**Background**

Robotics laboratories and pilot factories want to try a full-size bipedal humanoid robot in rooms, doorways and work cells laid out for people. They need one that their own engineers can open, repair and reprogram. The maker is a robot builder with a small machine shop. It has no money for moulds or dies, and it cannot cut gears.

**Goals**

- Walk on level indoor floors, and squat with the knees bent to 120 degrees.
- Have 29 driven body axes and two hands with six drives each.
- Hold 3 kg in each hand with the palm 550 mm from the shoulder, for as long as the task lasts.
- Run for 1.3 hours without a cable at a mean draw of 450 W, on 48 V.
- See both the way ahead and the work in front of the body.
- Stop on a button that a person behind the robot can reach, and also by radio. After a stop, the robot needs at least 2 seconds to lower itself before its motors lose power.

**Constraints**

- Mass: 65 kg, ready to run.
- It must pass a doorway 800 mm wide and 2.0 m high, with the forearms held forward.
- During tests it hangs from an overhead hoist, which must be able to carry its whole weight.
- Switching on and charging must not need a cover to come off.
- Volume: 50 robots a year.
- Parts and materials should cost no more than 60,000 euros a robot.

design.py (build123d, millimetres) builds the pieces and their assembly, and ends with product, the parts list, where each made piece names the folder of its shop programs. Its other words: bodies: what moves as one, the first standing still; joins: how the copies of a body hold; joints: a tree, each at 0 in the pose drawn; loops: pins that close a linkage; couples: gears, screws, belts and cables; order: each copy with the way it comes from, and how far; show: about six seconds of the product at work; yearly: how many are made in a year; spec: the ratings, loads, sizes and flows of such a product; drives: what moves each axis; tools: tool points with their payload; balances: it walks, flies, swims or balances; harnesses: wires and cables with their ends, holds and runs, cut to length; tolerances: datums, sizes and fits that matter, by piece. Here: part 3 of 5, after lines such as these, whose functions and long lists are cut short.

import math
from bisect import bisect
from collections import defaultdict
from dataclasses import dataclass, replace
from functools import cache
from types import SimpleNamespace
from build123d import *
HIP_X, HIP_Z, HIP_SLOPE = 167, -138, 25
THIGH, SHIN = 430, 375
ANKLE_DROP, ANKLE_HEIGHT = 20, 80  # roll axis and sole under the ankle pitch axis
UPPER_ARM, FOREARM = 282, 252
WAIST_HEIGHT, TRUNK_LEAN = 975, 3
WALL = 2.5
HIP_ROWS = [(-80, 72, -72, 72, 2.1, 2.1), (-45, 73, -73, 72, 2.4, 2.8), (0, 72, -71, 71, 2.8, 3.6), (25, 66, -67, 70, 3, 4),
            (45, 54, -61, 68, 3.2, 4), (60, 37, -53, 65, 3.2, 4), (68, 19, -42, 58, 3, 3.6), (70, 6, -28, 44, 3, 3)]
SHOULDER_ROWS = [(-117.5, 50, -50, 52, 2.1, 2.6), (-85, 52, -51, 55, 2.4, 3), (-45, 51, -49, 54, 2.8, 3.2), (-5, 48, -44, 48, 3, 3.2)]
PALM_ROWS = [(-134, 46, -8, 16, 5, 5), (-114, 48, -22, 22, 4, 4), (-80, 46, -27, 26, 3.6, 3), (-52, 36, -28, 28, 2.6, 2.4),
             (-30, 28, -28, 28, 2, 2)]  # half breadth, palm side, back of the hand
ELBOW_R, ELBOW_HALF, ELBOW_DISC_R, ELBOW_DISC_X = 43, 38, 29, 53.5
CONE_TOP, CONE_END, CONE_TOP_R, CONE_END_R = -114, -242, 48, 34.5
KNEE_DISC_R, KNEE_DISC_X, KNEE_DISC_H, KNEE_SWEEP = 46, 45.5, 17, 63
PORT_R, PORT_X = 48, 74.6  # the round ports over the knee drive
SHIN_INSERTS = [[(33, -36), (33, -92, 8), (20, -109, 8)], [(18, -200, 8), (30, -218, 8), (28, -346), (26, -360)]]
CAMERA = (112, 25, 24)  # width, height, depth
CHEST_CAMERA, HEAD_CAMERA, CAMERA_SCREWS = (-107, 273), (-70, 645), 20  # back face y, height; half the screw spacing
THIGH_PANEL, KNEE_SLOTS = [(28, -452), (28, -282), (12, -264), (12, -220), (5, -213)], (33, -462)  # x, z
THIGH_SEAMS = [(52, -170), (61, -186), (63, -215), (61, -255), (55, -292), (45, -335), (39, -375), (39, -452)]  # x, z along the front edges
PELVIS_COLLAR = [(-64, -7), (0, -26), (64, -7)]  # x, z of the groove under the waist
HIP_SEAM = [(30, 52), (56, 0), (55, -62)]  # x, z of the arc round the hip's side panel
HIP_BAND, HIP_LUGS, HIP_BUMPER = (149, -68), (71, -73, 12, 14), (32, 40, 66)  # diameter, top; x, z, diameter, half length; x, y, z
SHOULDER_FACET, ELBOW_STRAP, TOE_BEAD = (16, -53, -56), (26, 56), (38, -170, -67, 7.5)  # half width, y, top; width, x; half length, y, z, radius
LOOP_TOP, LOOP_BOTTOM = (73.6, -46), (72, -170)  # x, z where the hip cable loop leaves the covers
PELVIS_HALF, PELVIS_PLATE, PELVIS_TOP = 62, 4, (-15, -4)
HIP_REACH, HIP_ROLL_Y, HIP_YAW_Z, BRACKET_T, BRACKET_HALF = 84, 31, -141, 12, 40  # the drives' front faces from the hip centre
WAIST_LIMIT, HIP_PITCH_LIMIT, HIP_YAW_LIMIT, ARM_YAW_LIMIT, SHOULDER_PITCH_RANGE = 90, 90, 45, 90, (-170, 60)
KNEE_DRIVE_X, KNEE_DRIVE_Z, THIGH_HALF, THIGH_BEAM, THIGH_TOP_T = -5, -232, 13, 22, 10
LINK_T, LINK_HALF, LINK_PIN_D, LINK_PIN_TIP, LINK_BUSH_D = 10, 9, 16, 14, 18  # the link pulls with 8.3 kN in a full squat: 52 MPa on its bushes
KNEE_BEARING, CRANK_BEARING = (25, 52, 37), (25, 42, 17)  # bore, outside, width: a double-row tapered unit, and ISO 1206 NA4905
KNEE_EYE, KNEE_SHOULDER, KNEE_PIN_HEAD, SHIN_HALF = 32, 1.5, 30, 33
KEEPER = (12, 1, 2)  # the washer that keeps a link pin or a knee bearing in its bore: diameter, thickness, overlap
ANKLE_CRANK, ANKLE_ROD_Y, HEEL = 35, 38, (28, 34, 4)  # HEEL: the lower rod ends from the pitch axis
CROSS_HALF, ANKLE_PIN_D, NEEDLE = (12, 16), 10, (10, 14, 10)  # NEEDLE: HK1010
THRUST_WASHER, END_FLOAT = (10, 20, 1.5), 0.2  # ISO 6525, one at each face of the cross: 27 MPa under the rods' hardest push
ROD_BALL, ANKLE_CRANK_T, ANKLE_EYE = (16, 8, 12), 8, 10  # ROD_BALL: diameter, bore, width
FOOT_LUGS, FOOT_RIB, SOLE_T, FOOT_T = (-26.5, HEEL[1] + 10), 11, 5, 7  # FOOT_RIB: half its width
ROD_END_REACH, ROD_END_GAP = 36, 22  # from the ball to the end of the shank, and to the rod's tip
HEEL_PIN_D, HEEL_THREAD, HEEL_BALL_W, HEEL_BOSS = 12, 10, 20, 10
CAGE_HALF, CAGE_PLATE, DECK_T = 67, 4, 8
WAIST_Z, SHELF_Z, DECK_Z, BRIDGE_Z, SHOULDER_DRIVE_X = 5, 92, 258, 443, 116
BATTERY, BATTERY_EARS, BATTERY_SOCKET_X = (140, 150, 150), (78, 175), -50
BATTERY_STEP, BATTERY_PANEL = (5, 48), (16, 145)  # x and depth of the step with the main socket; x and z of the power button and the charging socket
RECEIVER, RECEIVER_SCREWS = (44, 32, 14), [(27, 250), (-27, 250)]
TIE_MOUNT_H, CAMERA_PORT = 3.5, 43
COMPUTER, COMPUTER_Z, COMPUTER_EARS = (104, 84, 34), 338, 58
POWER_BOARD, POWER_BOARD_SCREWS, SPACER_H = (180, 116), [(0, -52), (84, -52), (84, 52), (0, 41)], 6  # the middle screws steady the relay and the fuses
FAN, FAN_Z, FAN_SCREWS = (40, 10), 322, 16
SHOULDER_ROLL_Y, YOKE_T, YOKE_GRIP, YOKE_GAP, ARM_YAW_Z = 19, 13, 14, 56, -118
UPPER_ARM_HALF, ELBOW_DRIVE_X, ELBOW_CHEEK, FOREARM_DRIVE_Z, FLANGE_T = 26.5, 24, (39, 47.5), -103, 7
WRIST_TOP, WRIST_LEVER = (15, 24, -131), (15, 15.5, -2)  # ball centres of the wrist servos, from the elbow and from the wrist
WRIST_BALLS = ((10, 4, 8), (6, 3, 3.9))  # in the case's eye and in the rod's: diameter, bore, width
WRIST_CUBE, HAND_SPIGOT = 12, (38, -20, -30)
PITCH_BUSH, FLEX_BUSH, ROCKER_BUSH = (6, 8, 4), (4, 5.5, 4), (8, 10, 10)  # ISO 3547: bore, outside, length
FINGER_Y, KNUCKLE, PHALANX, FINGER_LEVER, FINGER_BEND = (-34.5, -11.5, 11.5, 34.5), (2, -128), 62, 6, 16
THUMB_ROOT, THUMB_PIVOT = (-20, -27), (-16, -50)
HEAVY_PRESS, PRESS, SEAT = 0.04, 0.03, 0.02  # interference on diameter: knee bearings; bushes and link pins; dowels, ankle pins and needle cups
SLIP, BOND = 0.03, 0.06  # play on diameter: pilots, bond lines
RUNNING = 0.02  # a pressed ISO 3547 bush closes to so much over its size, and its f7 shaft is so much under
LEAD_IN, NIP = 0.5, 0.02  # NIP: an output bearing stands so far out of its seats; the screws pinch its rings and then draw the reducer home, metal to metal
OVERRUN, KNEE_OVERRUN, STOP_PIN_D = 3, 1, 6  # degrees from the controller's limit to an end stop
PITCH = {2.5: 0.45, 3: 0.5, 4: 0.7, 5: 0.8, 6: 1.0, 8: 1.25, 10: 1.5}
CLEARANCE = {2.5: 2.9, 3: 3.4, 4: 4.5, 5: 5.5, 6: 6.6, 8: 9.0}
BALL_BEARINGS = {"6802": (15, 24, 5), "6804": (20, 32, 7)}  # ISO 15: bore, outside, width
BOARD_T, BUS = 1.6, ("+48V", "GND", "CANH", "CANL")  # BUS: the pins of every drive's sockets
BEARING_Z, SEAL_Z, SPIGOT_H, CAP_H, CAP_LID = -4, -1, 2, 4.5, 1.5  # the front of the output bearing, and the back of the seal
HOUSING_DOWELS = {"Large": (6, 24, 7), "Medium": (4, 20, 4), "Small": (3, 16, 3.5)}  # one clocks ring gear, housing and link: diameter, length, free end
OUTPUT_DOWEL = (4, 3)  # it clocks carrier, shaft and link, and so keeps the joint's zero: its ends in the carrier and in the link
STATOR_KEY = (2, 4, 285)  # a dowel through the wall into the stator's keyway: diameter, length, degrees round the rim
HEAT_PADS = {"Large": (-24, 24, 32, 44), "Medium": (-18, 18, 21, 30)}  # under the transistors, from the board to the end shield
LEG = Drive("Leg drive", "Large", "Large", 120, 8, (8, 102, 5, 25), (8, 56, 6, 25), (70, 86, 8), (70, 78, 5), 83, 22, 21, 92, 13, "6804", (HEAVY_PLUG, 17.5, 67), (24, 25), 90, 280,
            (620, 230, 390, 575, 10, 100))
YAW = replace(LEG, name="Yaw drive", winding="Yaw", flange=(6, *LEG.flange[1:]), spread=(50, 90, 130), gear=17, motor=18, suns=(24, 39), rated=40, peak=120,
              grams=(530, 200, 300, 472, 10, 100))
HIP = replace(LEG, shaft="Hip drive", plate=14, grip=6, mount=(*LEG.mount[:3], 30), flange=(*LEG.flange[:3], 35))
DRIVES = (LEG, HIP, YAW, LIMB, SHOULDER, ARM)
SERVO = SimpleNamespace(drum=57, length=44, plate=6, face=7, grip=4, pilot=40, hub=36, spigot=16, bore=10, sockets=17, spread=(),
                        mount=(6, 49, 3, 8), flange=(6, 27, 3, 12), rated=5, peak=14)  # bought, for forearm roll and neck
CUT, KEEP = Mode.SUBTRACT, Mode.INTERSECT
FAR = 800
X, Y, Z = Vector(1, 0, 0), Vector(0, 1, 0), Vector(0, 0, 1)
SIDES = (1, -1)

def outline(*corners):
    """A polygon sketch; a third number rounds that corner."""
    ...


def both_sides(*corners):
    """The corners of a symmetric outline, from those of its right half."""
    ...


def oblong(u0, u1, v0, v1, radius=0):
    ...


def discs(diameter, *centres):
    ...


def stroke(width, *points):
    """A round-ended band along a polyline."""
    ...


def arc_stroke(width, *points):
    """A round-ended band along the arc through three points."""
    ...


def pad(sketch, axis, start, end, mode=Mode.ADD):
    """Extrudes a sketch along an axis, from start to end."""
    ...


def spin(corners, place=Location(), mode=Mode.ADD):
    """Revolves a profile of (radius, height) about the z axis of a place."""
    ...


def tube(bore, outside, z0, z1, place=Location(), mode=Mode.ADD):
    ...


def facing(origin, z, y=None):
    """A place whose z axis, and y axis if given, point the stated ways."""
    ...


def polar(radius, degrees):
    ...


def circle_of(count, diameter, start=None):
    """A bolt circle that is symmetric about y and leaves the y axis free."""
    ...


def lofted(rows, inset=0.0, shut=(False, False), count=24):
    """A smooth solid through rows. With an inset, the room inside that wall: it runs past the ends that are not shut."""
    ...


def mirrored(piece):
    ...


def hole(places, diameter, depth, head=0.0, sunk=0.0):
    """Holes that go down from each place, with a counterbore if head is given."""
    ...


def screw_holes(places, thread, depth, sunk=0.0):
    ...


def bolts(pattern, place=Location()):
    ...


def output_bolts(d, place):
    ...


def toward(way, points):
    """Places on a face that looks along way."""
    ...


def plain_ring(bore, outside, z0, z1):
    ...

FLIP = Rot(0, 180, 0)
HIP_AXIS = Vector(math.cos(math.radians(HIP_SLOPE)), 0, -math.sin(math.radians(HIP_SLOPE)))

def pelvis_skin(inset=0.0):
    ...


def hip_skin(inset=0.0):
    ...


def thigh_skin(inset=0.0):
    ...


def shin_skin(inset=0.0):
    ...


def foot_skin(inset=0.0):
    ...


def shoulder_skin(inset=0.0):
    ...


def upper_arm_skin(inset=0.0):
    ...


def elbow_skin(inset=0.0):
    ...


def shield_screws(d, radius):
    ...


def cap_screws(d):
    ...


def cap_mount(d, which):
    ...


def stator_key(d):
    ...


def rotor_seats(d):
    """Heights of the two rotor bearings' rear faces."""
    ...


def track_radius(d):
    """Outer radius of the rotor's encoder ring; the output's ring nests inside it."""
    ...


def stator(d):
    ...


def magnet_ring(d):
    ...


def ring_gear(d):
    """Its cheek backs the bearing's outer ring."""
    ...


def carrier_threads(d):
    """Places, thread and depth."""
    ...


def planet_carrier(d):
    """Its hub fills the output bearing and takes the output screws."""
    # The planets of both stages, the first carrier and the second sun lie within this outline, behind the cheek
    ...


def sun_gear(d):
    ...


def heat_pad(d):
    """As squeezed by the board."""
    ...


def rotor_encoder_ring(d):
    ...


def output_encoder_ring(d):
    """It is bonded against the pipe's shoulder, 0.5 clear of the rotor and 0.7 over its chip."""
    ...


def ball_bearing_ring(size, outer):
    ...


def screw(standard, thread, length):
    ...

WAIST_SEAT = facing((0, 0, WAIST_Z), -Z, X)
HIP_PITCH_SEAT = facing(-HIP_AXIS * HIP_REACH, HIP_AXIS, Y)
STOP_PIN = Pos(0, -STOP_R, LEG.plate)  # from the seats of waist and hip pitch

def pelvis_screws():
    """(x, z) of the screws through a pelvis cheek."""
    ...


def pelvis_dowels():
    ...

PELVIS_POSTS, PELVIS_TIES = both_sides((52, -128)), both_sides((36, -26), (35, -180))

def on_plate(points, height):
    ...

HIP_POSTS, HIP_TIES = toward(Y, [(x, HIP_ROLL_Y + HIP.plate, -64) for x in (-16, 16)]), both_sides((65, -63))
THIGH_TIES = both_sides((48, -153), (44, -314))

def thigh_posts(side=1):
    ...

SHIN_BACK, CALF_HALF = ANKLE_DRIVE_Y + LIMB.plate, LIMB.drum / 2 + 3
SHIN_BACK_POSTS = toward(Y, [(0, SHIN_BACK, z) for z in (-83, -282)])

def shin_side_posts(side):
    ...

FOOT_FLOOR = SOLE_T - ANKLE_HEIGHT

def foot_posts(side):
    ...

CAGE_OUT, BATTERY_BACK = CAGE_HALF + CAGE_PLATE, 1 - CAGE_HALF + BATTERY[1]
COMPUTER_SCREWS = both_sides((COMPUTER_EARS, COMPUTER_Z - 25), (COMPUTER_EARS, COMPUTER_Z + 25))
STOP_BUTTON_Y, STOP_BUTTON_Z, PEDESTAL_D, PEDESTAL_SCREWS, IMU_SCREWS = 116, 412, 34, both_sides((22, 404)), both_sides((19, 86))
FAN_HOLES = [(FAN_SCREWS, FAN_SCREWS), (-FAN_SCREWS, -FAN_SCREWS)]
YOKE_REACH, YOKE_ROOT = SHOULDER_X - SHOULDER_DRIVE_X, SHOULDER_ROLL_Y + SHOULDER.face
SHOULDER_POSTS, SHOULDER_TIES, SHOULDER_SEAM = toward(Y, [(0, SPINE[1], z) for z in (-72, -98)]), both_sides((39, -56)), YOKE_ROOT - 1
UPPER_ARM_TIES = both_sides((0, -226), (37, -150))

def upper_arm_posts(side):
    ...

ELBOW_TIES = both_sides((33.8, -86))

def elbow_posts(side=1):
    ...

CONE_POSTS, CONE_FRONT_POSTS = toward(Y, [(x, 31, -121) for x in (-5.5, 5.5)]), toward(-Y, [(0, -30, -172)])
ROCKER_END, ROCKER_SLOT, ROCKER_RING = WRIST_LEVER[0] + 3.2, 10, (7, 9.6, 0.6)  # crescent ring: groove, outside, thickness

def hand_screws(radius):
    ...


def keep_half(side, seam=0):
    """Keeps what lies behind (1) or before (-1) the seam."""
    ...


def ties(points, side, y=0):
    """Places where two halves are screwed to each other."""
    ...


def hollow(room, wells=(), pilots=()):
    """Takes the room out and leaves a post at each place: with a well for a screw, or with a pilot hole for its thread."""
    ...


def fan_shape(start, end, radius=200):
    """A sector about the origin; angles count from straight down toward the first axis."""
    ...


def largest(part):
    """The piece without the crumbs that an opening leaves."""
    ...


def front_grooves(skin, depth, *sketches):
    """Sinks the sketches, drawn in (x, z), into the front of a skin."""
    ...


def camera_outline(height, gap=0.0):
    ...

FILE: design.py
# ---------------------------------------------------------------- Pelvis and legs
def pelvis_posts():
    return toward(Y, [(x, PELVIS_HALF + PELVIS_PLATE, z) for x, z in PELVIS_POSTS])


def make_pelvis_front_cover():
    with BuildPart() as part:
        add(pelvis_skin())
        keep_half(-1)
        front_grooves(pelvis_skin(), 1.1, arc_stroke(2.4, *PELVIS_COLLAR))
        hollow(pelvis_skin(WALL), pilots=ties(PELVIS_TIES, -1))
    return part.part


def make_pelvis_back_cover():
    with BuildPart() as part:
        add(pelvis_skin())
        keep_half(1)
        hollow(pelvis_skin(WALL), wells=pelvis_posts() + ties(PELVIS_TIES, 1))
    return part.part


def half_cover(skin, side, tie_points, posts, seam=0, front_posts=()):
    """The back half is screwed to the frame, and the front half to the back one."""
    keep_half(side, seam)
    if side > 0:
        hollow(skin(WALL), wells=posts + ties(tie_points, 1, seam))
    else:
        hollow(skin(WALL), wells=front_posts, pilots=ties(tie_points, -1, seam))


def grommet_seat(x, z):
    pad(discs(22, (0, z)), "x", x - 4, x)
    pad(discs(13, (0, z)), "x", x - 12, x + 5, CUT)
    pad(discs(18, (0, z)), "x", x - 12, x - 4, CUT)
    pad(discs(19, (0, z)), "x", x, x + 5, CUT)


@cache
def hip_cover(side):
    with BuildPart() as part:
        add(hip_skin())
        if side < 0:
            front_grooves(hip_skin(), 1.1, arc_stroke(2, *HIP_SEAM))
        spin([(0, HIP_ROWS[0][0]), (HIP_BAND[0] / 2, HIP_ROWS[0][0], 1), (HIP_BAND[0] / 2, HIP_BAND[1], 2), (0, HIP_BAND[1])], Rot(0, 0, 20))
        x, z, diameter, half = HIP_LUGS
        pad(discs(diameter, *both_sides((x, z))), "y", -half, half)
        tube(0, 13, HIP_BUMPER[2] - 14, HIP_BUMPER[2], Pos(*HIP_BUMPER[:2]))
        half_cover(hip_skin, side, HIP_TIES, HIP_POSTS)
        for angles, front in (((-53, -198), -BRACKET_HALF - 2), ((-51, -204), HIP_ROLL_Y + HIP.plate)):  # the sweep of the pitch bracket, and of its arm from stop to stop
            pad(fan_shape(*angles), "y", front, HIP_ROLL_Y + HIP.face + BRACKET_T + 1.5, CUT)
        grommet_seat(*LOOP_TOP)
        hole([Pos(HIP_BUMPER)], 4.3, 10)
        keep_half(side)
    return largest(part.part)


@cache
def thigh_cover(side):
    with BuildPart() as part:
        add(thigh_skin())
        if side < 0:
            front_grooves(thigh_skin(), 1.1, stroke(2.4, *both_sides(*THIGH_PANEL)), *(stroke(2, *((way * x, z) for x, z in THIGH_SEAMS)) for way in SIDES))
            for x, z in both_sides(KNEE_SLOTS):
                pad(stroke(3, (x, z), (x, z - 12)), "y", -FAR, 0, CUT)
        pad(discs(2 * KNEE_DISC_R - 6, (0, -THIGH)), "x", -KNEE_DISC_X, KNEE_DISC_X)
        pad(discs(2 * PORT_R + 6, (0, KNEE_DRIVE_Z)), "x", -PORT_X, PORT_X)
        half_cover(thigh_skin, side, THIGH_TIES, thigh_posts())
        pad(Pos(0, -THIGH) * outline((-34, -80), (-30, 0), (0, 62), (90, 62), (90, -80)), "x", -39, 39, CUT)  # the shin's sweep
        pad(discs(2 * PORT_R, (0, KNEE_DRIVE_Z)), "x", -FAR, FAR, CUT)
        pad(discs(30, (0, -THIGH)), "x", -FAR, FAR, CUT)
        pad(oblong(0, 47.7, KNEE_DRIVE_Z - 19.6, KNEE_DRIVE_Z + 19.6), "x", 60, PORT_X - 3.4, CUT)  # room for the knee drive's sockets
        grommet_seat(*LOOP_BOTTOM)
        keep_half(side)
    return largest(part.part)


def make_left_hip_front_cover(): return hip_cover(-1)
def make_left_hip_back_cover(): return hip_cover(1)
def make_right_hip_front_cover(): return mirrored(hip_cover(-1))
def make_right_hip_back_cover(): return mirrored(hip_cover(1))
def make_left_thigh_front_cover(): return thigh_cover(-1)
def make_left_thigh_back_cover(): return thigh_cover(1)
def make_right_thigh_front_cover(): return mirrored(thigh_cover(-1))
def make_right_thigh_back_cover(): return mirrored(thigh_cover(1))


def make_thigh_port_cap():
    r = PORT_R - 0.1
    with BuildPart() as part:
        spin([(0, -3), (r, -3), (r, 0.6), (r - 4, 0.6), (r - 7, -1.4), (0, -1.4)])
    return part.part


def make_knee_disc():
    r, h = KNEE_DISC_R, KNEE_DISC_H
    with BuildPart() as part:
        spin([(12, -2), (14.8, -2), (14.8, 0), (r, 0), (r, h - 9, 3), (r - 6, h - 7), (r - 9, h - 1, 4), (0, h), (0, h - WALL), (r - 11, h - 3.5), (r - 8, h - 9),
              (r - WALL, h - 11), (r - WALL, 2), (12, 2)])
    return part.part


def calf(inset=0.0):
    """The shin, bevelled behind the knee so that it folds against the thigh."""
    with BuildPart(mode=Mode.PRIVATE) as part:
        add(shin_skin(inset))
        start = 48 + inset * math.sqrt(2)
        pad(outline((-20, 20 - start), (80, -80 - start), (80, 20)), "x", -FAR, FAR, CUT)
    return part.part


def shin_crease():
    front_grooves(shin_skin(), 0.6, stroke(1.6, (0, 0), (0, -SHIN)))


def make_shin_front_cover():
    with BuildPart() as part:
        add(shin_skin())
        keep_half(-1)
        shin_crease()
        hollow(shin_skin(WALL), wells=shin_side_posts(1) + shin_side_posts(-1))
        pad(discs(2 * KNEE_SWEEP), "x", -FAR, FAR, CUT)
        for corners in SHIN_INSERTS:
            pad(outline(*both_sides(*corners)), "y", -FAR, -20, CUT)
    return largest(part.part)


def shin_insert(k):
    with BuildPart() as part:
        add(shin_skin())
        pad(outline(*both_sides(*SHIN_INSERTS[k])), "y", -FAR, -20, KEEP)
        shin_crease()
        add(shin_skin(WALL), mode=CUT)
        pad(discs(2 * KNEE_SWEEP), "x", -FAR, FAR, CUT)
    return largest(part.part)


def make_upper_shin_insert(): return shin_insert(0)
def make_lower_shin_insert(): return shin_insert(1)


def make_shin_back_cover():
    with BuildPart() as part:
        add(calf())
        keep_half(1)
        hollow(calf(WALL), wells=SHIN_BACK_POSTS)
        pad(discs(2 * KNEE_SWEEP), "x", -FAR, FAR, CUT)
        pad(oblong(-SHIN_HALF - 1.5, SHIN_HALF + 1.5, -70, 0), "y", -1, SHIN_BACK + 0.5, CUT)
        pad(outline((-1, -400), (-1, -323), (70, -280), (70, -400)), "x", -FAR, FAR, CUT)  # the rods come out here
    return largest(part.part)


def make_foot_cover():
    with BuildPart() as part:
        add(foot_skin())
        half, y, z, r = TOE_BEAD
        spin([(0, -half), (r, -half, r - 1), (r, half, r - 1), (0, half)], facing((0, y, z), X, Z))
        pad(oblong(-FAR, FAR, -FAR, FAR), "z", FOOT_FLOOR, 0, KEEP)
        hollow(foot_skin(WALL), wells=foot_posts(1) + foot_posts(-1))
        pad(outline((-40, 0), (-28, -43, 10), (44, -43, 10), (56, 0)), "x", -FAR, FAR, CUT)
    return part.part


# ---------------------------------------------------------------- Arms
@cache
def shoulder_cover(side):
    with BuildPart() as part:
        add(shoulder_skin())
        half, y, top = SHOULDER_FACET
        pad(outline((y + 8, top + 4), (y, top - 7), (y + 2, SHOULDER_ROWS[0][0]), (y + 8, SHOULDER_ROWS[0][0])), "x", -half, half)
        half_cover(shoulder_skin, side, SHOULDER_TIES, SHOULDER_POSTS, SHOULDER_SEAM)
        if side > 0:
            pad(fan_shape(-44, -256), "y", 0, YOKE_ROOT + YOKE_T + 1, CUT)  # the yoke's sweep
    return largest(part.part)


def make_shoulder_front_cover(): return shoulder_cover(-1)
def make_left_shoulder_back_cover(): return shoulder_cover(1)
def make_right_shoulder_back_cover(): return mirrored(shoulder_cover(1))

def upper_arm_cover(side):
    with BuildPart() as part:
        add(upper_arm_skin())
        half_cover(upper_arm_skin, side, UPPER_ARM_TIES, upper_arm_posts(1), front_posts=upper_arm_posts(-1))
        pad(discs(56, (0, -UPPER_ARM)), "x", -FAR, FAR, CUT)
    return part.part


def make_upper_arm_front_cover(): return upper_arm_cover(-1)
def make_upper_arm_back_cover(): return upper_arm_cover(1)


def elbow_cover(side):
    with BuildPart() as part:
        add(elbow_skin())
        pad(discs(2 * ELBOW_DISC_R - 2), "x", -ELBOW_DISC_X, ELBOW_DISC_X)
        width, x = ELBOW_STRAP
        pad(outline(*both_sides((x - 6, -ELBOW_DISC_R - 1), (x, -48, 20), (x, -100, 12), (x - 6, -112))), "y", -width / 2, width / 2)
        half_cover(elbow_skin, side, ELBOW_TIES, elbow_posts())
        pad(outline((-80, -66), (-10, -66), (12, -46), (80, -46), (80, 60), (-80, 60)), "x", -ELBOW_CHEEK[0], ELBOW_CHEEK[0], CUT)
        pad(discs(40), "x", -FAR, FAR, CUT)
    return largest(part.part)


def make_elbow_front_cover(): return elbow_cover(-1)
def make_elbow_back_cover(): return elbow_cover(1)


def make_elbow_disc():
    with BuildPart() as part:
        spin([(0, 1), (18, 1), (18, -2), (19.8, -2), (19.8, 0), (ELBOW_DISC_R, 0), (ELBOW_DISC_R - 1, 3, 2), (0, 3.6)])
    return part.part


def make_forearm_cone():
    def cone(inset):
        with BuildPart(mode=Mode.PRIVATE) as solid:
            middle = ((CONE_TOP_R + CONE_END_R) / 2 + 1.5 - inset, (CONE_TOP + CONE_END) / 2, 900)
            spin([(0, CONE_TOP), (CONE_TOP_R - inset, CONE_TOP), middle, (CONE_END_R - inset, CONE_END), (0, CONE_END)], Rot(0, 0, 135))
        return solid.part

    with BuildPart() as part:
        add(cone(0))
        hollow(cone(WALL), wells=CONE_POSTS + CONE_FRONT_POSTS)
    return part.part


# ================================================================ Bought units, drawn to their outside sizes
def servo_case():
    with BuildPart() as part:
        spin([(SERVO.bore / 2, -8), (SERVO.hub / 2 + 0.05, -8), (SERVO.hub / 2 + 0.05, SPIGOT_H), ((SERVO.pilot - SLIP) / 2, SPIGOT_H), ((SERVO.pilot - SLIP) / 2, 0),
              (SERVO.drum / 2, 0), (SERVO.drum / 2, -SERVO.length, 2), (SERVO.bore / 2, -SERVO.length, 2)])
        hole(bolts(SERVO.mount), 3, 8)
    return part.part


def servo_output():
    with BuildPart() as part:
        tube(SERVO.bore, SERVO.hub, -7.9, SERVO.face)
        tube(SERVO.bore, SERVO.spigot - SLIP, SERVO.face, SERVO.face + SPIGOT_H)
        hole(bolts(SERVO.flange, Pos(0, 0, SERVO.face)), 3, 8)
    return part.part


def joint_ball(diameter, bore, width, neck=0):
    with BuildPart() as part:
        Sphere(diameter / 2)
        tube(0, 2 * diameter, -width / 2, width / 2, mode=KEEP)
        if neck:
            tube(0, neck, -width / 2, width / 2)
        tube(0, bore, -width, width, mode=CUT)
    return part.part


def eye(ball, outside, width):
    """A rod end's head round a ball whose bolt lies along x."""
    pad(discs(outside), "x", -width / 2, width / 2)
    Sphere(ball / 2 + 0.05, rotation=(0, 90, 0), mode=CUT)


def rod_end(ball, outside, width, shank, collar):
    with BuildPart() as part:
        eye(ball, outside, width)
        spin([(0, ball / 2 + 1), (width / 2 - 0.3, ball / 2 + 1), (width / 2 - 0.3, 14), (shank / 2, 18), (shank / 2, ROD_END_REACH), (4, ROD_END_REACH), (4, 19), (0, 19)])
        tube(8, collar, ROD_END_REACH - 5, ROD_END_REACH)
    return part.part


WRIST_SPAN = math.dist(WRIST_TOP, (*WRIST_LEVER[:2], WRIST_LEVER[2] - FOREARM))
WRIST_SOCKET = 35  # down the servo's case, between its two sockets


def wrist_servo_case():
    with BuildPart() as part:
        eye(WRIST_BALLS[0][0], 13.4, 4.5)
        spin([(0, 5.6), (2.2, 5.6), (2.2, 8), (8.5, 13), (8.5, 82, 2), (2.55, 82), (2.55, 40), (0, 40)])
        pad(oblong(-5.5, 5.5, WRIST_SOCKET - 14, WRIST_SOCKET + 14), "y", -9, -4)
    return part.part


def wrist_servo_rod():
    with BuildPart() as part:
        eye(WRIST_BALLS[1][0], 8.6, 3)
        spin([(0, 3.4), (1.45, 3.4), (1.45, 13), (2.5, 16), (2.5, WRIST_SPAN - 61), (0, WRIST_SPAN - 61)])
    return part.part


def nut(thread, flats, height, collar=0.0):
    with BuildPart() as part:
        with BuildSketch():
            RegularPolygon(flats / 2, 6, major_radius=False)
            Circle(thread / 2, mode=CUT)
        extrude(amount=height)
        if collar:
            spin([(thread / 2, height), (0.47 * flats, height), (0.4 * flats, height + collar), (thread / 2, height + collar)])
    return part.part


def dowel_pin(diameter, length):
    r, lead = diameter / 2, 0.15 * diameter
    with BuildPart() as part:
        spin([(0, 0), (r - lead / 4, 0), (r, lead), (r, length - lead), (r - lead / 4, length), (0, length)])
    return part.part


def crescent_ring():
    groove, outside, thickness = ROCKER_RING
    with BuildPart() as part:
        tube(groove, outside, 0, thickness)
        pad(outline(*both_sides((2.8, 0), (4, -6))), "z", 0, thickness, CUT)
    return part.part


def e_clip():
    with BuildPart() as part:
        tube(7, 14, 0, 0.9)
        pad(outline(*both_sides((2.9, 0), (4.5, -8))), "z", 0, 0.9, CUT)
    return part.part


def roller_bearing_ring(size, outer):
    """The inner ring carries the rollers and the seals, which lie back from its faces."""
    bore, outside, width = size
    race = outside / 2 - 0.18 * (outside - bore)
    with BuildPart() as part:
        if outer:
            tube(2 * race + 0.1, outside, 0, width)
        else:
            tube(bore, bore + 0.3 * (outside - bore), 0, width)
            tube(bore, 2 * race, 0.5, width - 0.5)
    return part.part


def tie_mount():
    with BuildPart() as part:
        pad(oblong(-6, 6, -6, 6, 1.5), "z", 0, 1)
        pad(oblong(-2, 2, -5, 5), "z", 1, TIE_MOUNT_H)
        pad(oblong(-2, 2, -2, 2), "z", 1, TIE_MOUNT_H - 1, CUT)
    return part.part


def grommet():
    with BuildPart() as part:
        spin([(4.5, -5.5), (8.5, -5.5), (8.5, -4), (6.5, -4), (6.5, 0), (8.5, 0), (7.5, 2.5), (4.5, 3)])
    return part.part


def hip_bumper():
    with BuildPart() as part:
        spin([(0, -4), (2, -4), (2, 0), (5.5, 0), (5.5, 10, 4.5), (0, 10)])
    return part.part


def lifting_eye():
    with BuildPart() as part:
        spin([(0, -8), (4, -8), (4, 0), (7, 0), (7, 19), (3.5, 23), (0, 23)])
        with Locations(Pos(0, 0, 33) * Rot(90, 0, 0)):
            Torus(10.5, 2.4)
    return part.part


def camera_body():
    with BuildPart() as part:
        pad(camera_outline(0), "y", -CAMERA[2], 0)
        pad(camera_outline(0, -2.2), "y", -CAMERA[2], 2 - CAMERA[2], CUT)
        hole(camera_threads(), 4, 8)
    return part.part


def camera_threads():
    return toward(Y, [(side * CAMERA_SCREWS, 0, 0) for side in SIDES])


LENSES = [(-41, 0), (-13, 0), (23, 0), (41, 0)]


def camera_window():
    with BuildPart() as part:
        pad(camera_outline(0, -2.2), "y", -CAMERA[2], 2 - CAMERA[2])
        pad(discs(9, *LENSES), "y", -CAMERA[2], 2 - CAMERA[2], CUT)
    return part.part


def battery():
    wide, deep, high = BATTERY
    floor, (x, step) = SHELF_Z + DECK_T, BATTERY_STEP
    with BuildPart() as part:
        pad(oblong(-wide / 2, wide / 2, floor, floor + high, 5), "y", BATTERY_BACK - deep, BATTERY_BACK)
        pad(stroke(12, *both_sides(BATTERY_EARS)), "y", CAGE_OUT, CAGE_OUT + 4.5)
        pad(oblong(-40, 40, floor + 66, floor + 91, 8), "y", BATTERY_BACK - 8, BATTERY_BACK, CUT)  # grip
        pad(oblong(x - 22, x + 22, floor + high - step, FAR, 3), "y", CAGE_HALF, BATTERY_BACK, CUT)
        pad(discs(CLEARANCE[3], *both_sides(BATTERY_EARS)), "y", CAGE_OUT, CAGE_OUT + 4.5, CUT)
        power_button, charging_socket = toward(Y, [(u, BATTERY_BACK, v) for u, v in both_sides(BATTERY_PANEL)])
        spin([(0, 0), (10, 0), (10, 13), (9, 14), (7.5, 14), (7.5, 16, 1), (0, 16)], power_button)
        spin([(0, 0), (11, 0), (11, 8), (8, 8), (8, 16), (6.5, 16), (6.5, 12), (0, 12)], charging_socket)
        hole([charging_socket * Pos(0, 0, 12) * at for at in circle_of(3, 6)], 2, 8)
    return part.part


def stop_receiver():
    wide, high, deep = RECEIVER
    with BuildPart() as part:
        pad(oblong(-wide / 2, wide / 2, 6 - high, 6, 3), "z", 0, deep)
        pad(stroke(10, *((y, 0) for y, _ in RECEIVER_SCREWS)), "z", 0, 2)
        hole([Pos(y, 0, 2) for y, _ in RECEIVER_SCREWS], CLEARANCE[3], 2)
    return part.part


def computer():
    wide, high, deep = COMPUTER
    with BuildPart() as part:
        pad(oblong(-wide / 2, wide / 2, -high / 2, high / 2, 5), "z", 0, deep)
        pad(oblong(-COMPUTER_EARS - 5, COMPUTER_EARS + 5, -32, 32, 4), "z", 0, 4)
        hole([Pos(x, z - COMPUTER_Z, 4) for x, z in COMPUTER_SCREWS], CLEARANCE[3], 4)
        for k in range(-4, 5):
            pad(oblong(-wide, wide, 8 * k - 2.5, 8 * k + 2.5), "z", deep - 8, deep, CUT)
    return part.part


def fan():
    with BuildPart() as part:
        pad(oblong(-FAN[0] / 2, FAN[0] / 2, -FAN[0] / 2, FAN[0] / 2, 3), "z", 0, FAN[1])
        tube(20, FAN[0] - 3, 0, FAN[1], mode=CUT)
        for angle in (0, 60, 120):
            pad(stroke(2, polar(18.6, angle), polar(-18.6, angle)), "z", 2, FAN[1] - 1)
        hole(on_plate(both_sides(*FAN_HOLES), FAN[1]), CLEARANCE[3], FAN[1])
    return part.part


def inertial_unit():
    with BuildPart() as part:
        pad(oblong(-14, 14, -14, 14, 2), "z", 0, 13)
        pad(oblong(-24, 24, -6, 6, 3), "z", 0, 4)
        hole([Pos(x, 0, 4) for x, _ in IMU_SCREWS], CLEARANCE[3], 4)
    return part.part


def stop_button():
    with BuildPart() as part:
        spin([(0, -24), (7.5, -24), (7.5, -12), (8, -12), (8, 0), (11, 0), (11, 11), (15, 11), (15, 22, 4), (0, 24)])
    return part.part


# ---------------------------------------------------------------- Hands, in the frame of the wrist
FINGER_HALF, PIN = 8.5, 2.5
LINK_Y = (2, 4.6)
LINK_ROOT, LINK_TIP = polar(FINGER_LEVER, -40), polar(FINGER_LEVER, 220)  # the link's pins from the knuckle and from the middle joint


@cache
def palm():
    with BuildPart() as part:
        add(Rot(0, 0, -90) * lofted(PALM_ROWS, count=12))
        spin([(0, -32), (29, -32), (29, -1), (28.8, 0.5), (27, 0.5), (27, HAND_SPIGOT[1]), (0, HAND_SPIGOT[1])])
        tube(0, HAND_SPIGOT[0], HAND_SPIGOT[2], 0, mode=CUT)
        tube(57, 60, -9, -8, mode=CUT)
        screw_holes(hand_screws(29), 3, 11, 3)
        for y in FINGER_Y:
            pad(Pos(*KNUCKLE) * outline((10.5, -20), (10.5, 10.5, 10), (-40, 10.5), (-40, -20)), "y", y - FINGER_HALF - 0.3, y + FINGER_HALF + 0.3, CUT)
            pad(Pos(*KNUCKLE) * stroke(4, (2, 12), (0, 0), LINK_ROOT), "y", y - 1.6, y + 1.6)
            pad(Pos(*KNUCKLE) * discs(PIN - 0.5, LINK_ROOT), "y", y - LINK_Y[1], y + LINK_Y[1])
        pad(discs(PIN, KNUCKLE), "y", -44, 44)
        pad(Pos(*THUMB_ROOT) * outline((9, 9, 8), (9, -40), (-40, -40), (-40, 9)), "z", -60, -36, CUT)
        tube(0, 4, -62, -33, Pos(*THUMB_ROOT))
    return part.part


PALM_PAD = [(-40, -33), (0, -33), (6, -112), (-2, -115), (-40, -115)]


@cache
def hand_shell(mode):
    with BuildPart() as part:
        add(palm())
        pad(outline(*PALM_PAD), "y", -FAR, FAR, mode)
    return largest(part.part)


def finger_phalanx():
    with BuildPart() as part:
        pad(stroke(19, (0, 0), (0, -PHALANX)), "y", -FINGER_HALF, FINGER_HALF)
        fillet([e for e in part.edges() if abs(e.center().Y) > FINGER_HALF - 0.1], 2.5)
        pad(outline((-12, 12), (12, 12), (12, -11), (7.8, -11), (7.8, 11 - PHALANX), (12, 11 - PHALANX), (12, -12 - PHALANX), (-12, -12 - PHALANX)), "y", -5, 5, CUT)
        pad(discs(PIN + 0.1, (0, 0), (0, -PHALANX)), "y", -10, 10, CUT)
    return part.part


def fingertip():
    with BuildPart() as part:
        pad(outline((10, -10), (7, -36, 20), (-7, -62, 5.5), (-18, -52, 5.5), (-11, -30, 20), (-9, -10)), "y", -FINGER_HALF, FINGER_HALF)
        fillet([e for e in part.edges() if abs(e.center().Y) > FINGER_HALF - 0.1 and e.center().Z < -10.5], 4)
        pad(outline((-8, 7, 7), (7, 7, 7), (7, -12), (-8, -12)), "y", -4.7, 1.6)
        pad(discs(PIN), "y", -FINGER_HALF, FINGER_HALF)
        pad(discs(PIN - 0.5, LINK_TIP), "y", 0, LINK_Y[1])
    return part.part


FINGER_LINK = math.dist(LINK_ROOT, (LINK_TIP[0], LINK_TIP[1] - PHALANX))


def finger_link():
    with BuildPart() as part:
        pad(stroke(3.6, (0, 0), (0, FINGER_LINK)), "y", *LINK_Y)
        pad(discs(PIN - 0.4, (0, 0), (0, FINGER_LINK)), "y", *LINK_Y, CUT)
    return part.part


THUMB_LINE = [(0, 0), (-34, -38), (-27, -85), (-8, -105)]


def thumb_base():
    with BuildPart() as part:
        tube(0, 16, -59.7, -36.3)
        pad(stroke(13, (0, THUMB_PIVOT[1]), THUMB_PIVOT), "y", -3, 3)
        pad(discs(4, THUMB_PIVOT), "y", -8, 8)
        tube(0, 4.1, -60, -36, mode=CUT)
    return part.part


def thumb_segment(k):
    with BuildPart() as part:
        if k == 0:
            pad(outline((1, 10, 7), (-24, -4, 12), (-46, -36, 5), (-22, -46, 5), (10, -1, 7)), "y", -FINGER_HALF, FINGER_HALF)
        else:
            pad(stroke(19 - 2 * k, *THUMB_LINE[k:k + 2]), "y", k / 2 - FINGER_HALF, FINGER_HALF - k / 2)
        fillet([e for e in part.edges() if abs(e.center().Y) > 7], 3.5)
        if k == 0:
            pad(stroke(15, (0, 0), (20, 14), (20, -14), (0, 0)), "y", -3.2, 3.2, CUT)
            pad(discs(4.1), "y", -10, 10, CUT)
        else:
            add(thumb_segment(k - 1), mode=CUT)
    return largest(part.part)


# ================================================================ Bookkeeping: pieces, copies, bodies, joints and the order of assembly
PIECES, SHAPES, PLACES, BODIES, TOLERANCES = {}, {}, defaultdict(list), {}, {}
JOINS, JOINTS, LOOPS, COUPLES, DRIVEN, TOOLS, HARNESSES, ORDER = [], [], [], [], [], [], [], []
BENCHES = [ORDER]
NAVY, GREY, BLACK = "#14294f paint", "#96a3a2 paint", "#0b0b0f paint"
DARK_ANODISED, CLEAR_ANODISED = "#26262b anodised aluminium", "aluminium"
AL7075, AL6061, STEEL, BEARING_STEEL = "aluminium 7075-T6", "aluminium 6061-T6", "alloy steel 42CrMo4", "bearing steel 100Cr6"


def made(material, finish, *names, threads=()):
    for name in names:
        folder = name.lower().replace(" ", "_")
        PIECES[name] = {"folder": folder, "material": material, "finish": finish, **({"threads": threads} if threads else {})}
        SHAPES[name] = globals()["make_" + folder]


def bought(name, catalogue, shape, *sizes, **facts):
    PIECES.setdefault(name, {"bought": catalogue, **facts})
    SHAPES.setdefault(name, lambda: shape(*sizes))


def threads_at(places, thread, depth, male=False):
    return [{"male": male, "d": thread, "pitch": PITCH[thread], "from": tuple(at.position), "to": tuple((at * Pos(0, 0, -depth)).position)} for at in places]


def copies(piece):
    shape = SHAPES[piece]()
    return [place * shape for place in PLACES[piece]]


def join(how, first, *others):
    JOINS.extend([other, first, how] for other in others)


class Link:
    """A place on a body. It is described as on the left limb; side -1 gives the mirror image."""

    def __init__(self, body, frame, side=1):
        self.body, self.frame, self.side = body, frame, side
        BODIES.setdefault(body, [])

    def at(self, place):
        if self.side < 0:
            p = Plane(place)
            place = Plane((-p.origin.X, p.origin.Y, p.origin.Z), (p.x_dir.X, -p.x_dir.Y, -p.x_dir.Z), (-p.z_dir.X, p.z_dir.Y, p.z_dir.Z)).location
        return Link(self.body, self.frame * place, self.side)

    def on(self, side):
        return Link(self.body, self.frame, side)

    def point(self, x=0.0, y=0.0, z=0.0):
        return [round(v, 4) for v in (self.frame * Pos(self.side * x, y, z)).position]

    def way(self, x, y, z):
        return [round(v, 7) for v in ((self.frame * Pos(self.side * x, y, z)).position - self.frame.position).normalized()]

    def handed(self, name):
        return ("Left " if self.side > 0 else "Right ") + name

    def hinge(self, name, body, axis, angle=0.0, limits=None):
        """The body that turns about an axis through this place. It is drawn at angle; limits count from the straight stance."""
        # The limits are the controller's, which also keeps the limbs off each other
        JOINTS.append({"name": name, "type": "hinge", "on": self.body, "moves": body, "at": self.point(), "axis": self.way(*axis * self.side),
                       **({"range": [round(v - angle, 1) for v in limits]} if limits else {})})
        return Link(body, self.at(Location((0, 0, 0), axis, angle)).frame, self.side)

    def add(self, piece, place=Location()):
        PLACES[piece].append(self.at(place).frame)
        BODIES[self.body].append(f"{piece}-{len(PLACES[piece])}")
        return BODIES[self.body][-1]

    def step(self, names, way, travel=150):
        """way: where the pieces come from, or a list of straight moves from their place outward."""
        if not BENCHES[-1] or len(BENCHES[-1]) == 1 and "group" in BENCHES[-1][0]:
            approach = {}
        elif isinstance(way, list):
            approach = {"path": [[round(move.length * v, 5) for v in self.way(*move)] for move in way]}
        else:
            approach = {"from": self.way(*way), "travel": travel}
        BENCHES[-1].append({"put": list(names), **approach})

    def put(self, piece, way=Z, place=Location(), travel=150):
        name = self.add(piece, place)
        self.step([name], way, travel)
        return name

    def dowel(self, holder, diameter, length, place, free, path=None, hardened=False, fit="m6"):
        """Presses a dowel into the holder's face at place, until only its free end stands out."""
        piece = f"{'Hardened dowel' if hardened else 'Dowel'} {diameter}x{length}"
        if hardened:
            bought(piece, f"hardened dowel pin ISO 8734 {diameter} {fit} x {length}", dowel_pin, diameter, length, grams=round(0.0062 * diameter ** 2 * length, 1), **STEEL_PART)
        else:
            bought(piece, f"ISO2338 {diameter}x{length}", dowel_pin, diameter, length)
        pin = self.at(place).put(piece, path or Z, Pos(0, 0, free - length), length + 2)
        join("press", holder, pin)
        return pin

    def screws(self, thread, length, places, standard="ISO4762", path=None):
        size = f"{thread:g}x{length:g}" if standard == "TAPPING" else f"M{thread:g}x{length:g}"
        piece = {"ISO4762": "Cap screw {}, thread lock", "ISO7380": "Button screw {}, thread lock", "ISO10642": "Countersunk screw {}, thread lock",
                 "TAPPING": "Tapping screw {}"}[standard].format(size)
        bought(piece, f"{standard} {size}", screw, standard, thread, length)
        names = [self.add(piece, at) for at in places]
        if path:
            self.step(names, path)
        else:
            self.at(places[0]).step(names, Z, length + 8)


def start_group():
    BENCHES.append([])


def end_group(name, link, way, travel=150):
    """Closes the sub-assembly that was built aside, and brings it in."""
    steps = BENCHES.pop()
    BENCHES[-1].append({"group": name, "steps": steps})
    link.step(["@" + name], way, travel)


def list_drive_pieces(d):
    stator_g, rotor_g, ring_g, carrier_g, sun_g, roller_g = d.grams
    bore, outside, width = d.roller
    motor = f"frameless brushless motor {d.stator_d} x {d.motor}, 48 V"  # the driver reckons the winding's heat from the current and its own sensor
    reducer = f"two-stage planetary reducer set {d.ratio:g}:1, {d.rated} N m rated, {d.peak} N m peak, hollow sun, four output planets {d.teeth} wide"
    roller = f"crossed roller bearing {bore} x {outside} x {width}, width matched to 0.01"
    steel = {"material": "steel", "finish": "steel"}
    made(AL7075, DARK_ANODISED, f"{d.name} housing")
    made(AL7075, CLEAR_ANODISED, f"{d.shaft or d.name} output shaft", f"{d.winding} rotor hub")
    made(AL6061, DARK_ANODISED, f"{d.family} end shield", f"{d.family} drive cap")
    made("FR4", "green", f"{d.family} driver board")
    bought(f"{d.winding} stator", motor, stator, d, material="steel", finish="copper", grams=stator_g)
    bought(f"{d.winding} rotor", motor, magnet_ring, d, grams=rotor_g, **steel)
    bought(f"{d.name} ring gear", reducer, ring_gear, d, grams=ring_g, threads=threads_at(bolts(d.mount, Pos(0, 0, d.wall_z)), d.mount[2], d.gear), **steel)
    bought(f"{d.name} planet carrier", reducer, planet_carrier, d, grams=carrier_g, threads=threads_at(*carrier_threads(d)), **steel)
    bought(f"{d.name} sun gear", reducer, sun_gear, d, grams=sun_g, **steel)
    bought(f"{d.family} roller bearing outer ring", roller, plain_ring, (bore + outside) / 2 + 0.05, outside, d.wall_z, BEARING_Z, grams=0.55 * roller_g, **steel)
    bought(f"{d.family} roller bearing inner ring", roller, plain_ring, bore, (bore + outside) / 2 - 0.05, d.wall_z, BEARING_Z, grams=0.45 * roller_g, **steel)
    # The depth of the housing's seat sets the bearing's pinch; the reducer's maker grinds the carrier's hub as closely
    TOLERANCES[f"{d.name} housing"] = {"general": "ISO 2768-mK", "datums": [[outside / 2 - 1, 0, BEARING_Z]],
                                       "features": [{"at": [d.ring_d / 2 - 1, 0, d.wall_z + NIP], "place": NIP / 2}]}
    bought(f"{d.family} lip seal", "lip seal {} x {} x {}, NBR".format(*d.seal), plain_ring, *d.seal[:2], SEAL_Z, SEAL_Z + d.seal[2],
           material="rubber NBR", finish="black rubber", grams=3)
    bought(f"{d.family} rotor encoder ring", f"magnetic encoder ring {2 * track_radius(d):g} on steel hub", rotor_encoder_ring, d,
           material="steel", finish="blackened steel", grams=10)
    bought(f"{d.family} output encoder ring", f"absolute magnetic encoder ring {2 * track_radius(d) - 10:g} on steel hub", output_encoder_ring, d,
           material="steel", finish="blackened steel", grams=5)
    if d.family in HEAT_PADS:
        x0, x1, y0, y1 = HEAT_PADS[d.family]
        bought(f"{d.family} heat pad", f"self-adhesive thermal gap pad {x1 - x0} x {y1 - y0} x 4.5, 6 W/m K", heat_pad, d, material="silicone", finish="grey rubber", grams=6)


def build_drive(d, name, fixed, output):
    """Builds one drive aside. fixed and output are its own frame on the two bodies. Returns its motor and its board."""
    motor_shift = Pos(0, 0, d.motor_z - next(first for first in DRIVES if first.family == d.family).motor_z)
    rotor = fixed.hinge(f"{name} rotor", f"{name} rotor", Z)
    same_way = Vector(JOINTS[-1]["axis"]).dot(Vector(next(j for j in JOINTS if j["name"] == name)["axis"]))
    size, family, winding = d.name + " ", d.family + " ", d.winding + " "
    start_group()
    housing = fixed.put(size + "housing")
    diameter, length, free = HOUSING_DOWELS[d.family]
    dowel = fixed.dowel(housing, diameter, length, Pos(0, d.mount[1] / 2), free, hardened=diameter == STOP_PIN_D)
    seal = fixed.put(family + "lip seal", -Z)
    start_group()
    ring, carrier, sun = fixed.add(size + "ring gear"), output.add(size + "planet carrier"), rotor.add(size + "sun gear")
    fixed.step([carrier, ring, sun], Z)
    inner, outer = output.add(family + "roller bearing inner ring"), fixed.add(family + "roller bearing outer ring")
    fixed.step([inner, outer], Z)
    shaft = output.put(f"{d.shaft or d.name} output shaft")
    output.dowel(shaft, d.flange[2], d.face - BEARING_Z + sum(OUTPUT_DOWEL), Pos(0, d.flange[1] / 2, d.face), OUTPUT_DOWEL[1])
    end_group(f"{name} output", fixed, -Z)
    fixed.on(1).dowel(housing, *STATOR_KEY[:2], stator_key(d), 0)
    windings = fixed.put(winding + "stator", -Z)
    start_group()
    shield = fixed.put(family + "end shield", -Z, motor_shift)
    races = []
    for seat in reversed(rotor_seats(d)):
        races.append([link.add(f"Bearing {d.rotor_bearing} {which} ring", Pos(0, 0, seat)) for link, which in ((rotor, "inner"), (fixed, "outer"))])
        fixed.step(races[-1], -Z)
    hub = rotor.put(winding + "rotor hub", Z)
    magnets = rotor.put(winding + "rotor", Z)
    rotor_track = rotor.put(family + "rotor encoder ring", -Z, motor_shift)
    end_group(f"{name} rotor unit", fixed, -Z)
    for at in shield_screws(d, d.drum / 2):
        fixed.on(1).screws(3, 8, [at], "ISO10642")
    output_track = output.put(family + "output encoder ring", -Z, motor_shift)
    if d.family in HEAT_PADS:
        join("glue", shield, fixed.put(family + "heat pad", -Z, motor_shift))
    back = Pos(0, 0, d.board_z) * FLIP
    board = fixed.put(family + "driver board", -Z, back)
    cap = fixed.put(family + "drive cap", -Z, back * Pos(0, 0, BOARD_T))
    fixed.screws(2.5, 12, [back * Pos(0, 0, BOARD_T + CAP_H) * at for at in cap_screws(d)], "ISO7380")
    join("press", housing, seal, outer)  # the ring gear clamps the outer ring, the shaft's collar the inner one
    join("press", carrier, inner, shaft)
    join("press", hub, *(pair[0] for pair in races))
    join("glue", housing, ring, windings)  # retaining compound: warm aluminium would let a pressed steel ring go
    join("glue", shield, *(pair[1] for pair in races))
    join("glue", hub, sun, magnets, rotor_track)
    join("glue", shaft, output_track)
    join("solder", board, windings)
    COUPLES.append({"follows": f"{name} rotor", "drive": name, "ratio": math.copysign(d.ratio, same_way), "between": [sun, carrier], "unit": True})
    return {"by": [windings, magnets], "board": board, "cap": cap, "housing": housing, "dowel": dowel, "at": fixed, "size": d}


for size in BALL_BEARINGS:
    bought(f"Bearing {size} inner ring", f"BEARING {size}", ball_bearing_ring, size, False)
    bought(f"Bearing {size} outer ring", f"BEARING {size}", ball_bearing_ring, size, True)
for drive in DRIVES:
    list_drive_pieces(drive)


# ================================================================ List of pieces
made(AL7075, DARK_ANODISED, "Pelvis top plate", "Pelvis cheek", "Hip mount", "Hip pitch bracket", "Hip roll bracket", "Thigh frame", "Left knee crank", "Right knee crank",
     "Knee crank bracket", "Knee link", "Ankle crank", "Waist plate", "Shoulder yoke")
made(AL7075, CLEAR_ANODISED, "Left shin frame", "Right shin frame", "Foot plate", "Shoulder link", "Upper arm link", "Elbow link", "Forearm frame", "Wrist yoke")
made(AL6061, CLEAR_ANODISED, "Cage front plate", "Cage back plate", "Cage side plate", "Waist brace", "Battery shelf", "Electronics deck", "Shoulder plate", "Shoulder bridge", "Neck post", "Head frame")
made(STEEL, "steel", "Knee pin", "Link pin", "Ankle cross", "Ankle crank stud", "Heel pin", "Long ankle rod", "Short ankle rod", "Wrist cross", "Wrist pitch pin", "Wrist rocker")
made(BEARING_STEEL, "steel", "Ankle pitch pin", "Ankle roll pin")
made("rubber", "black rubber", "Sole")
made("FR4", "green", "Power board")
made("PA12", NAVY, "Head shell", "Chin cover", "Chest cover", "Upper back cover", "Pelvis front cover", "Pelvis back cover", "Shin front cover", "Shin back cover", "Foot cover",
     "Shoulder front cover", "Upper arm front cover", "Upper arm back cover", "Forearm cone", "Battery hatch",
     *(f"{side} {cover} cover" for side in ("Left", "Right") for cover in ("hip front", "hip back", "thigh front", "thigh back", "shoulder back")))
made("PA12", GREY, "Neck collar", "Abdomen shield", "Lower back cover", "Knee disc", "Thigh port cap", "Upper shin insert", "Lower shin insert",
     "Elbow front cover", "Elbow back cover", "Elbow disc")
made("PA12", BLACK, "Visor", "Ear disc", "Camera spacer")
made("PA12", "#f2c200 paint", "Stop pedestal")
PIECES["Inner thigh port cap"], SHAPES["Inner thigh port cap"] = {**PIECES["Thigh port cap"], "finish": "#3a4048 paint"}, make_thigh_port_cap

STEEL_PART, BLACK_PLASTIC = {"material": "steel", "finish": "steel"}, {"material": "PA6", "finish": "black plastic"}
BRONZE_PART = {"material": "bronze", "finish": "bronze"}
SILVER, DARK_METAL = {"material": "aluminium", "finish": "#dfe4e4 paint"}, {"material": "aluminium", "finish": "#2b2b30 paint"}
SERVO_UNIT = "hollow-shaft servo actuator 57 x 51, 48 V, 10:1, 5 N m rated, 14 N m peak, with two encoders and CAN driver"
LINEAR_UNIT = "linear servo actuator 17 x 120, roller screw, stroke 40, 48 V, 200 N rated, 540 N peak, with encoder, CAN driver and ball eyes"
HAND_UNIT = "five-finger linkage robot hand with six linear servo actuators and encoders, 48 V, CAN"
CAMERA_UNIT = "stereo depth camera 112 x 25 x 24, power and video over coax, 3 W"
bought("Servo case", SERVO_UNIT, servo_case, grams=250, threads=threads_at(bolts(SERVO.mount), 3, 8), **DARK_METAL)
bought("Servo output", SERVO_UNIT, servo_output, grams=60, threads=threads_at(bolts(SERVO.flange, Pos(0, 0, SERVO.face)), 3, 8), **STEEL_PART)
bought("Wrist servo case", LINEAR_UNIT, wrist_servo_case, grams=85, **DARK_METAL)
bought("Wrist servo rod", LINEAR_UNIT, wrist_servo_rod, grams=12, **STEEL_PART)
bought("Wrist servo ball", LINEAR_UNIT, joint_ball, *WRIST_BALLS[0], grams=3, **STEEL_PART)
bought("Wrist servo rod ball", LINEAR_UNIT, joint_ball, *WRIST_BALLS[1], grams=0.5, **STEEL_PART)
for kind, catalogue, ball, head in (("Rod end", "rod end M8, bore 8, ISO 12240-4 series K", ROD_BALL, (16, 24, 9, 12.5, 16)),
                                    ("Heel rod end", "wide-angle rod end M8, bore 12, 30 degrees each way", (23, HEEL_PIN_D, HEEL_BALL_W, 14.5), (23, 29, 8, 11, 11))):
    bought(kind, catalogue, rod_end, *head, grams=32, threads=threads_at([Pos(0, 0, ROD_END_REACH)], 8, 17), **STEEL_PART)
    bought(f"{kind} ball", catalogue, joint_ball, *ball, grams=12, **STEEL_PART)
for name in ("Thin nut M8", "Thin nut M8, thread lock"):
    bought(name, "ISO4035 M8", nut, 8, 13, 4)
bought("Lock nut M10", "ISO7040 M10", nut, HEEL_THREAD, 16, 8.4, 3)
bought("Pin clip", "DIN6799 7", e_clip, flexible=True)
bought("Keeper washer", "large washer ISO 7093 M4", plain_ring, 4.3, KEEPER[0], 0, KEEPER[1], grams=0.8, **STEEL_PART)
bought("Needle bearing", "drawn cup needle bearing HK1010", plain_ring, NEEDLE[0], NEEDLE[1] + PRESS, 0, NEEDLE[2], grams=4, **STEEL_PART)
bought("Thrust washer", "steel-backed PTFE thrust washer ISO 6525 {} x {} x {}, dry".format(*THRUST_WASHER), plain_ring, THRUST_WASHER[0] + 0.1, THRUST_WASHER[1], 0, THRUST_WASHER[2],
       grams=2.7, **BRONZE_PART)
bought("Link bush", "steel-backed PTFE plain bush ISO 3547 16 x 18 x 10, dry, 140 MPa swivelling", plain_ring, LINK_PIN_D + RUNNING, LINK_BUSH_D + PRESS, 0, LINK_T, grams=4, **BRONZE_PART)
for name, (bore, outside, length) in (("Wrist pitch bush", PITCH_BUSH), ("Wrist bush", FLEX_BUSH), ("Wrist rocker bush", ROCKER_BUSH)):
    bought(name, f"steel-backed PTFE plain bush ISO 3547 {bore} x {outside} x {length}, dry", plain_ring, bore + RUNNING, outside + PRESS, 0, length, grams=0.02 * bore * length, **BRONZE_PART)
bought("Rocker ring", "crescent retaining ring for an 8 mm shaft", crescent_ring, flexible=True, grams=0.1, material="spring steel", finish="blackened steel")
for ring, grams in (("cup", 140), ("cone", 200)):
    bought(f"Knee bearing {ring}", "sealed double-row tapered roller bearing 25 x 52 x 37, greased and preset", roller_bearing_ring, KNEE_BEARING, ring == "cup", grams=grams, **STEEL_PART)
for ring, grams in (("outer", 45), ("inner", 45)):
    bought(f"Crank bearing {ring} ring", "sealed needle roller bearing NA4905, 25 x 42 x 17", roller_bearing_ring, CRANK_BEARING, ring == "outer", grams=grams, **STEEL_PART)
bought("Heel spacer", "steel spacer sleeve 12 x 16 x 7", plain_ring, HEEL_PIN_D + 0.1, 16, 0, HEEL[0] - HEEL_BALL_W / 2 - FOOT_RIB, grams=4, **STEEL_PART)
bought("Knee washer", "heavy washer 8.4 x 30 x 3", plain_ring, 8.4, 30, 0, 3, grams=15, **STEEL_PART)
bought("Board spacer", "nylon spacer 3.2 x 6 x 6", plain_ring, 3.2, 6, 0, SPACER_H, material="PA6", finish="white plastic", grams=0.2)
bought("Tie mount", "bonded cable tie mount 12 x 12", tie_mount, material="PA6", finish="black plastic", grams=0.3)
bought("Loop grommet", "split rubber grommet for 10 mm conduit, hole 13", grommet, material="rubber", finish="black rubber", grams=1)
bought("Hip bumper", "rubber stem bumper 11 x 10", hip_bumper, material="rubber", finish="black rubber", grams=1)
bought("Lifting eye", "long-neck lifting eye bolt M8, 140 kg", lifting_eye, grams=36, threads=threads_at([Location()], 8, 8, True), **STEEL_PART)
bought("Head camera", CAMERA_UNIT, camera_body, grams=105, threads=threads_at(camera_threads(), 4, 8), **SILVER)
bought("Chest camera", CAMERA_UNIT, camera_body, grams=105, threads=threads_at(camera_threads(), 4, 8), **DARK_METAL)
bought("Camera window", CAMERA_UNIT, camera_window, grams=10, **BLACK_PLASTIC)
PACK = "lithium-ion battery pack 48 V 15 Ah of high-rate 21700 cells, 60 A without end and 120 A peak, with management board, soft-start main switch, charging socket and CAN"
bought("Battery", PACK, battery, grams=4600, **BLACK_PLASTIC)
bought("Stop receiver", "radio emergency stop receiver, 48 V 1 W, with a 3 A safety contact that opens without a signal", stop_receiver, grams=35, **BLACK_PLASTIC)
bought("Motion computer", "real-time computer 12 V 20 W with seven CAN ports, stop input and radio", computer, grams=380, **DARK_METAL)
bought("Vision computer", "vision computer 12 V 30 W with two coax camera ports", computer, grams=420, **DARK_METAL)
bought("Fan", "fan 40 x 10, 12 V 1 W", fan, grams=15, **BLACK_PLASTIC)
bought("Inertial unit", "inertial measurement unit, 48 V 0.5 W, CAN", inertial_unit, grams=25, material="aluminium", finish="orange paint")
STOP_UNIT = "latching emergency stop button 16 mm, normally closed, 60 V 3 A"
bought("Stop button", STOP_UNIT, stop_button, grams=30, material="PA6", finish="red plastic",
       threads=[{"male": True, "d": 16, "pitch": 1, "from": (0, 0, 0), "to": (0, 0, -12)}])
bought("Stop button nut", "panel nut M16x1", plain_ring, 16, 22, 0, 4, grams=2, threads=[{"male": False, "d": 16, "pitch": 1, "from": (0, 0, 4), "to": (0, 0, 0)}], **BLACK_PLASTIC)
bought("Left hand back", HAND_UNIT, hand_shell, CUT, grams=330, **SILVER)
bought("Left palm", HAND_UNIT, hand_shell, KEEP, grams=170, **DARK_METAL)
bought("Right hand back", HAND_UNIT, lambda: mirrored(hand_shell(CUT)), grams=330, **SILVER)
bought("Right palm", HAND_UNIT, lambda: mirrored(hand_shell(KEEP)), grams=170, **DARK_METAL)
bought("Finger phalanx", HAND_UNIT, finger_phalanx, grams=18, **SILVER)
bought("Finger tip", HAND_UNIT, fingertip, grams=12, **DARK_METAL)
bought("Finger link", HAND_UNIT, finger_link, grams=3, **STEEL_PART)
bought("Thumb base", HAND_UNIT, thumb_base, grams=14, **SILVER)
bought("Thumb ball", HAND_UNIT, thumb_segment, 0, grams=35, **DARK_METAL)
bought("Thumb phalanx", HAND_UNIT, thumb_segment, 1, grams=14, **SILVER)
bought("Thumb tip", HAND_UNIT, thumb_segment, 2, grams=7, **DARK_METAL)


# ================================================================ Putting it together
UNITS, LINKS, STANCE = {}, {}, {}

def drive_unit(d, name, fixed, output, way=-Z, in_plate=True, mounts=()):
    """Builds a drive or takes a servo, and brings it to its seat. mounts: the sockets before which its cap carries a tie mount; 0 is the middle."""
    if d is SERVO:
        pair = [fixed.add("Servo case"), output.add("Servo output")]
        fixed.step(pair, way, 55)
        UNITS[name] = {"by": pair, "at": fixed, "size": d}
    else:
        unit = UNITS[name] = build_drive(d, name, fixed, output)
        unit["mounts"] = {which: fixed.put("Tie mount", -Z, cap_mount(d, which), 6) for which in mounts}
        join("glue", unit["cap"], *unit["mounts"].values())
        end_group(f"{name} drive", fixed, way, 90)
    UNITS[name]["output"] = output
    if in_plate:
        fixed.screws(*d.mount[2:], bolts(d.mount, Pos(0, 0, d.plate - d.mount[2])))


def bolt_output(name, grip=None, length=None):
    d = UNITS[name]["size"]
    UNITS[name]["output"].screws(d.flange[2], length or d.flange[3], output_bolts(d, Pos(0, 0, d.face + (grip or d.grip))))


def driven(joint, speed, unit=None, factor=1.0, **more):
    unit = UNITS[unit or joint]
    DRIVEN.append({"joint": joint, "by": unit["by"], "rated": round(unit["size"].rated * factor), "peak": round(unit["size"].peak * factor), "speed": speed, **more})


def upright(y):
    """The place of a plate that is drawn in (x, z) and has its back face at y."""
    return Plane.XZ.offset(-y).location


def half_turn(link):
    """A piece that is the same in front and behind serves the right limb turned round."""
    return Rot(0, 0, 0 if link.side > 0 else 180)


def solve(miss, low, high):
    """Where miss changes its sign between low and high."""
    for _ in range(50):
        middle = (low + high) / 2
        low, high = (middle, high) if miss(middle) * miss(low) > 0 else (low, middle)
    return low


def build_waist(pelvis, torso):
    torso.dowel(torso.put("Waist plate"), STOP_PIN_D, 12, WAIST_SEAT * STOP_PIN, 12 - YAW.plate, hardened=True)
    drive_unit(YAW, "waist yaw", torso.at(WAIST_SEAT), pelvis.at(WAIST_SEAT))
    plates = [pelvis.put("Pelvis top plate", -Z)]
    bolt_output("waist yaw")
    driven("waist yaw", 230)
    outer = PELVIS_HALF + PELVIS_PLATE
    pelvis.put("Pelvis cheek", Y, upright(outer))
    for side, word in zip(SIDES, ("left", "right")):
        hip = pelvis.on(side).at(Pos(HIP_X, 0, HIP_Z))
        drop = hip.point()[2] - ANKLE_HEIGHT
        swing = math.degrees(math.acos((THIGH ** 2 + drop ** 2 - SHIN ** 2) / (2 * THIGH * drop)))
        bend = 180 - math.degrees(math.acos((THIGH ** 2 + SHIN ** 2 - drop ** 2) / (2 * THIGH * SHIN)))
        pitch, roll, yaw = (Rot(0, -HIP_SLOPE - side * TRUNK_LEAN, 0) * Rot(-swing, 0, 0)).orientation
        STANCE[word] = (-roll - HIP_SLOPE, yaw, bend, swing - bend)
        bracket = LINKS[f"{word} hip"] = hip.hinge(f"{word} hip pitch", f"{word} hip pitch link", HIP_AXIS, pitch, (-HIP_PITCH_LIMIT, HIP_PITCH_LIMIT))
        start_group()
        plates.append(hip.put("Hip mount", place=HIP_PITCH_SEAT))
        hip.dowel(plates[-1], STOP_PIN_D, 12, HIP_PITCH_SEAT * STOP_PIN, 12 - LEG.plate, hardened=True)
        drive_unit(LEG, f"{word} hip pitch", hip.at(HIP_PITCH_SEAT), bracket.at(HIP_PITCH_SEAT), mounts=SIDES)
        end_group(f"{word} hip mount", pelvis, -Y)
    for side in SIDES:
        if side < 0:
            pelvis.put("Pelvis cheek", -Y, upright(-PELVIS_HALF))
        for plate, (x, z) in zip(plates, pelvis_dowels()):
            pelvis.dowel(plate, 4, 12, facing((x, side * PELVIS_HALF, z), Y * side), PELVIS_PLATE)
        pelvis.screws(4, 12, toward(Y * side, [(x, side * outer, z) for x, z in pelvis_screws()]))
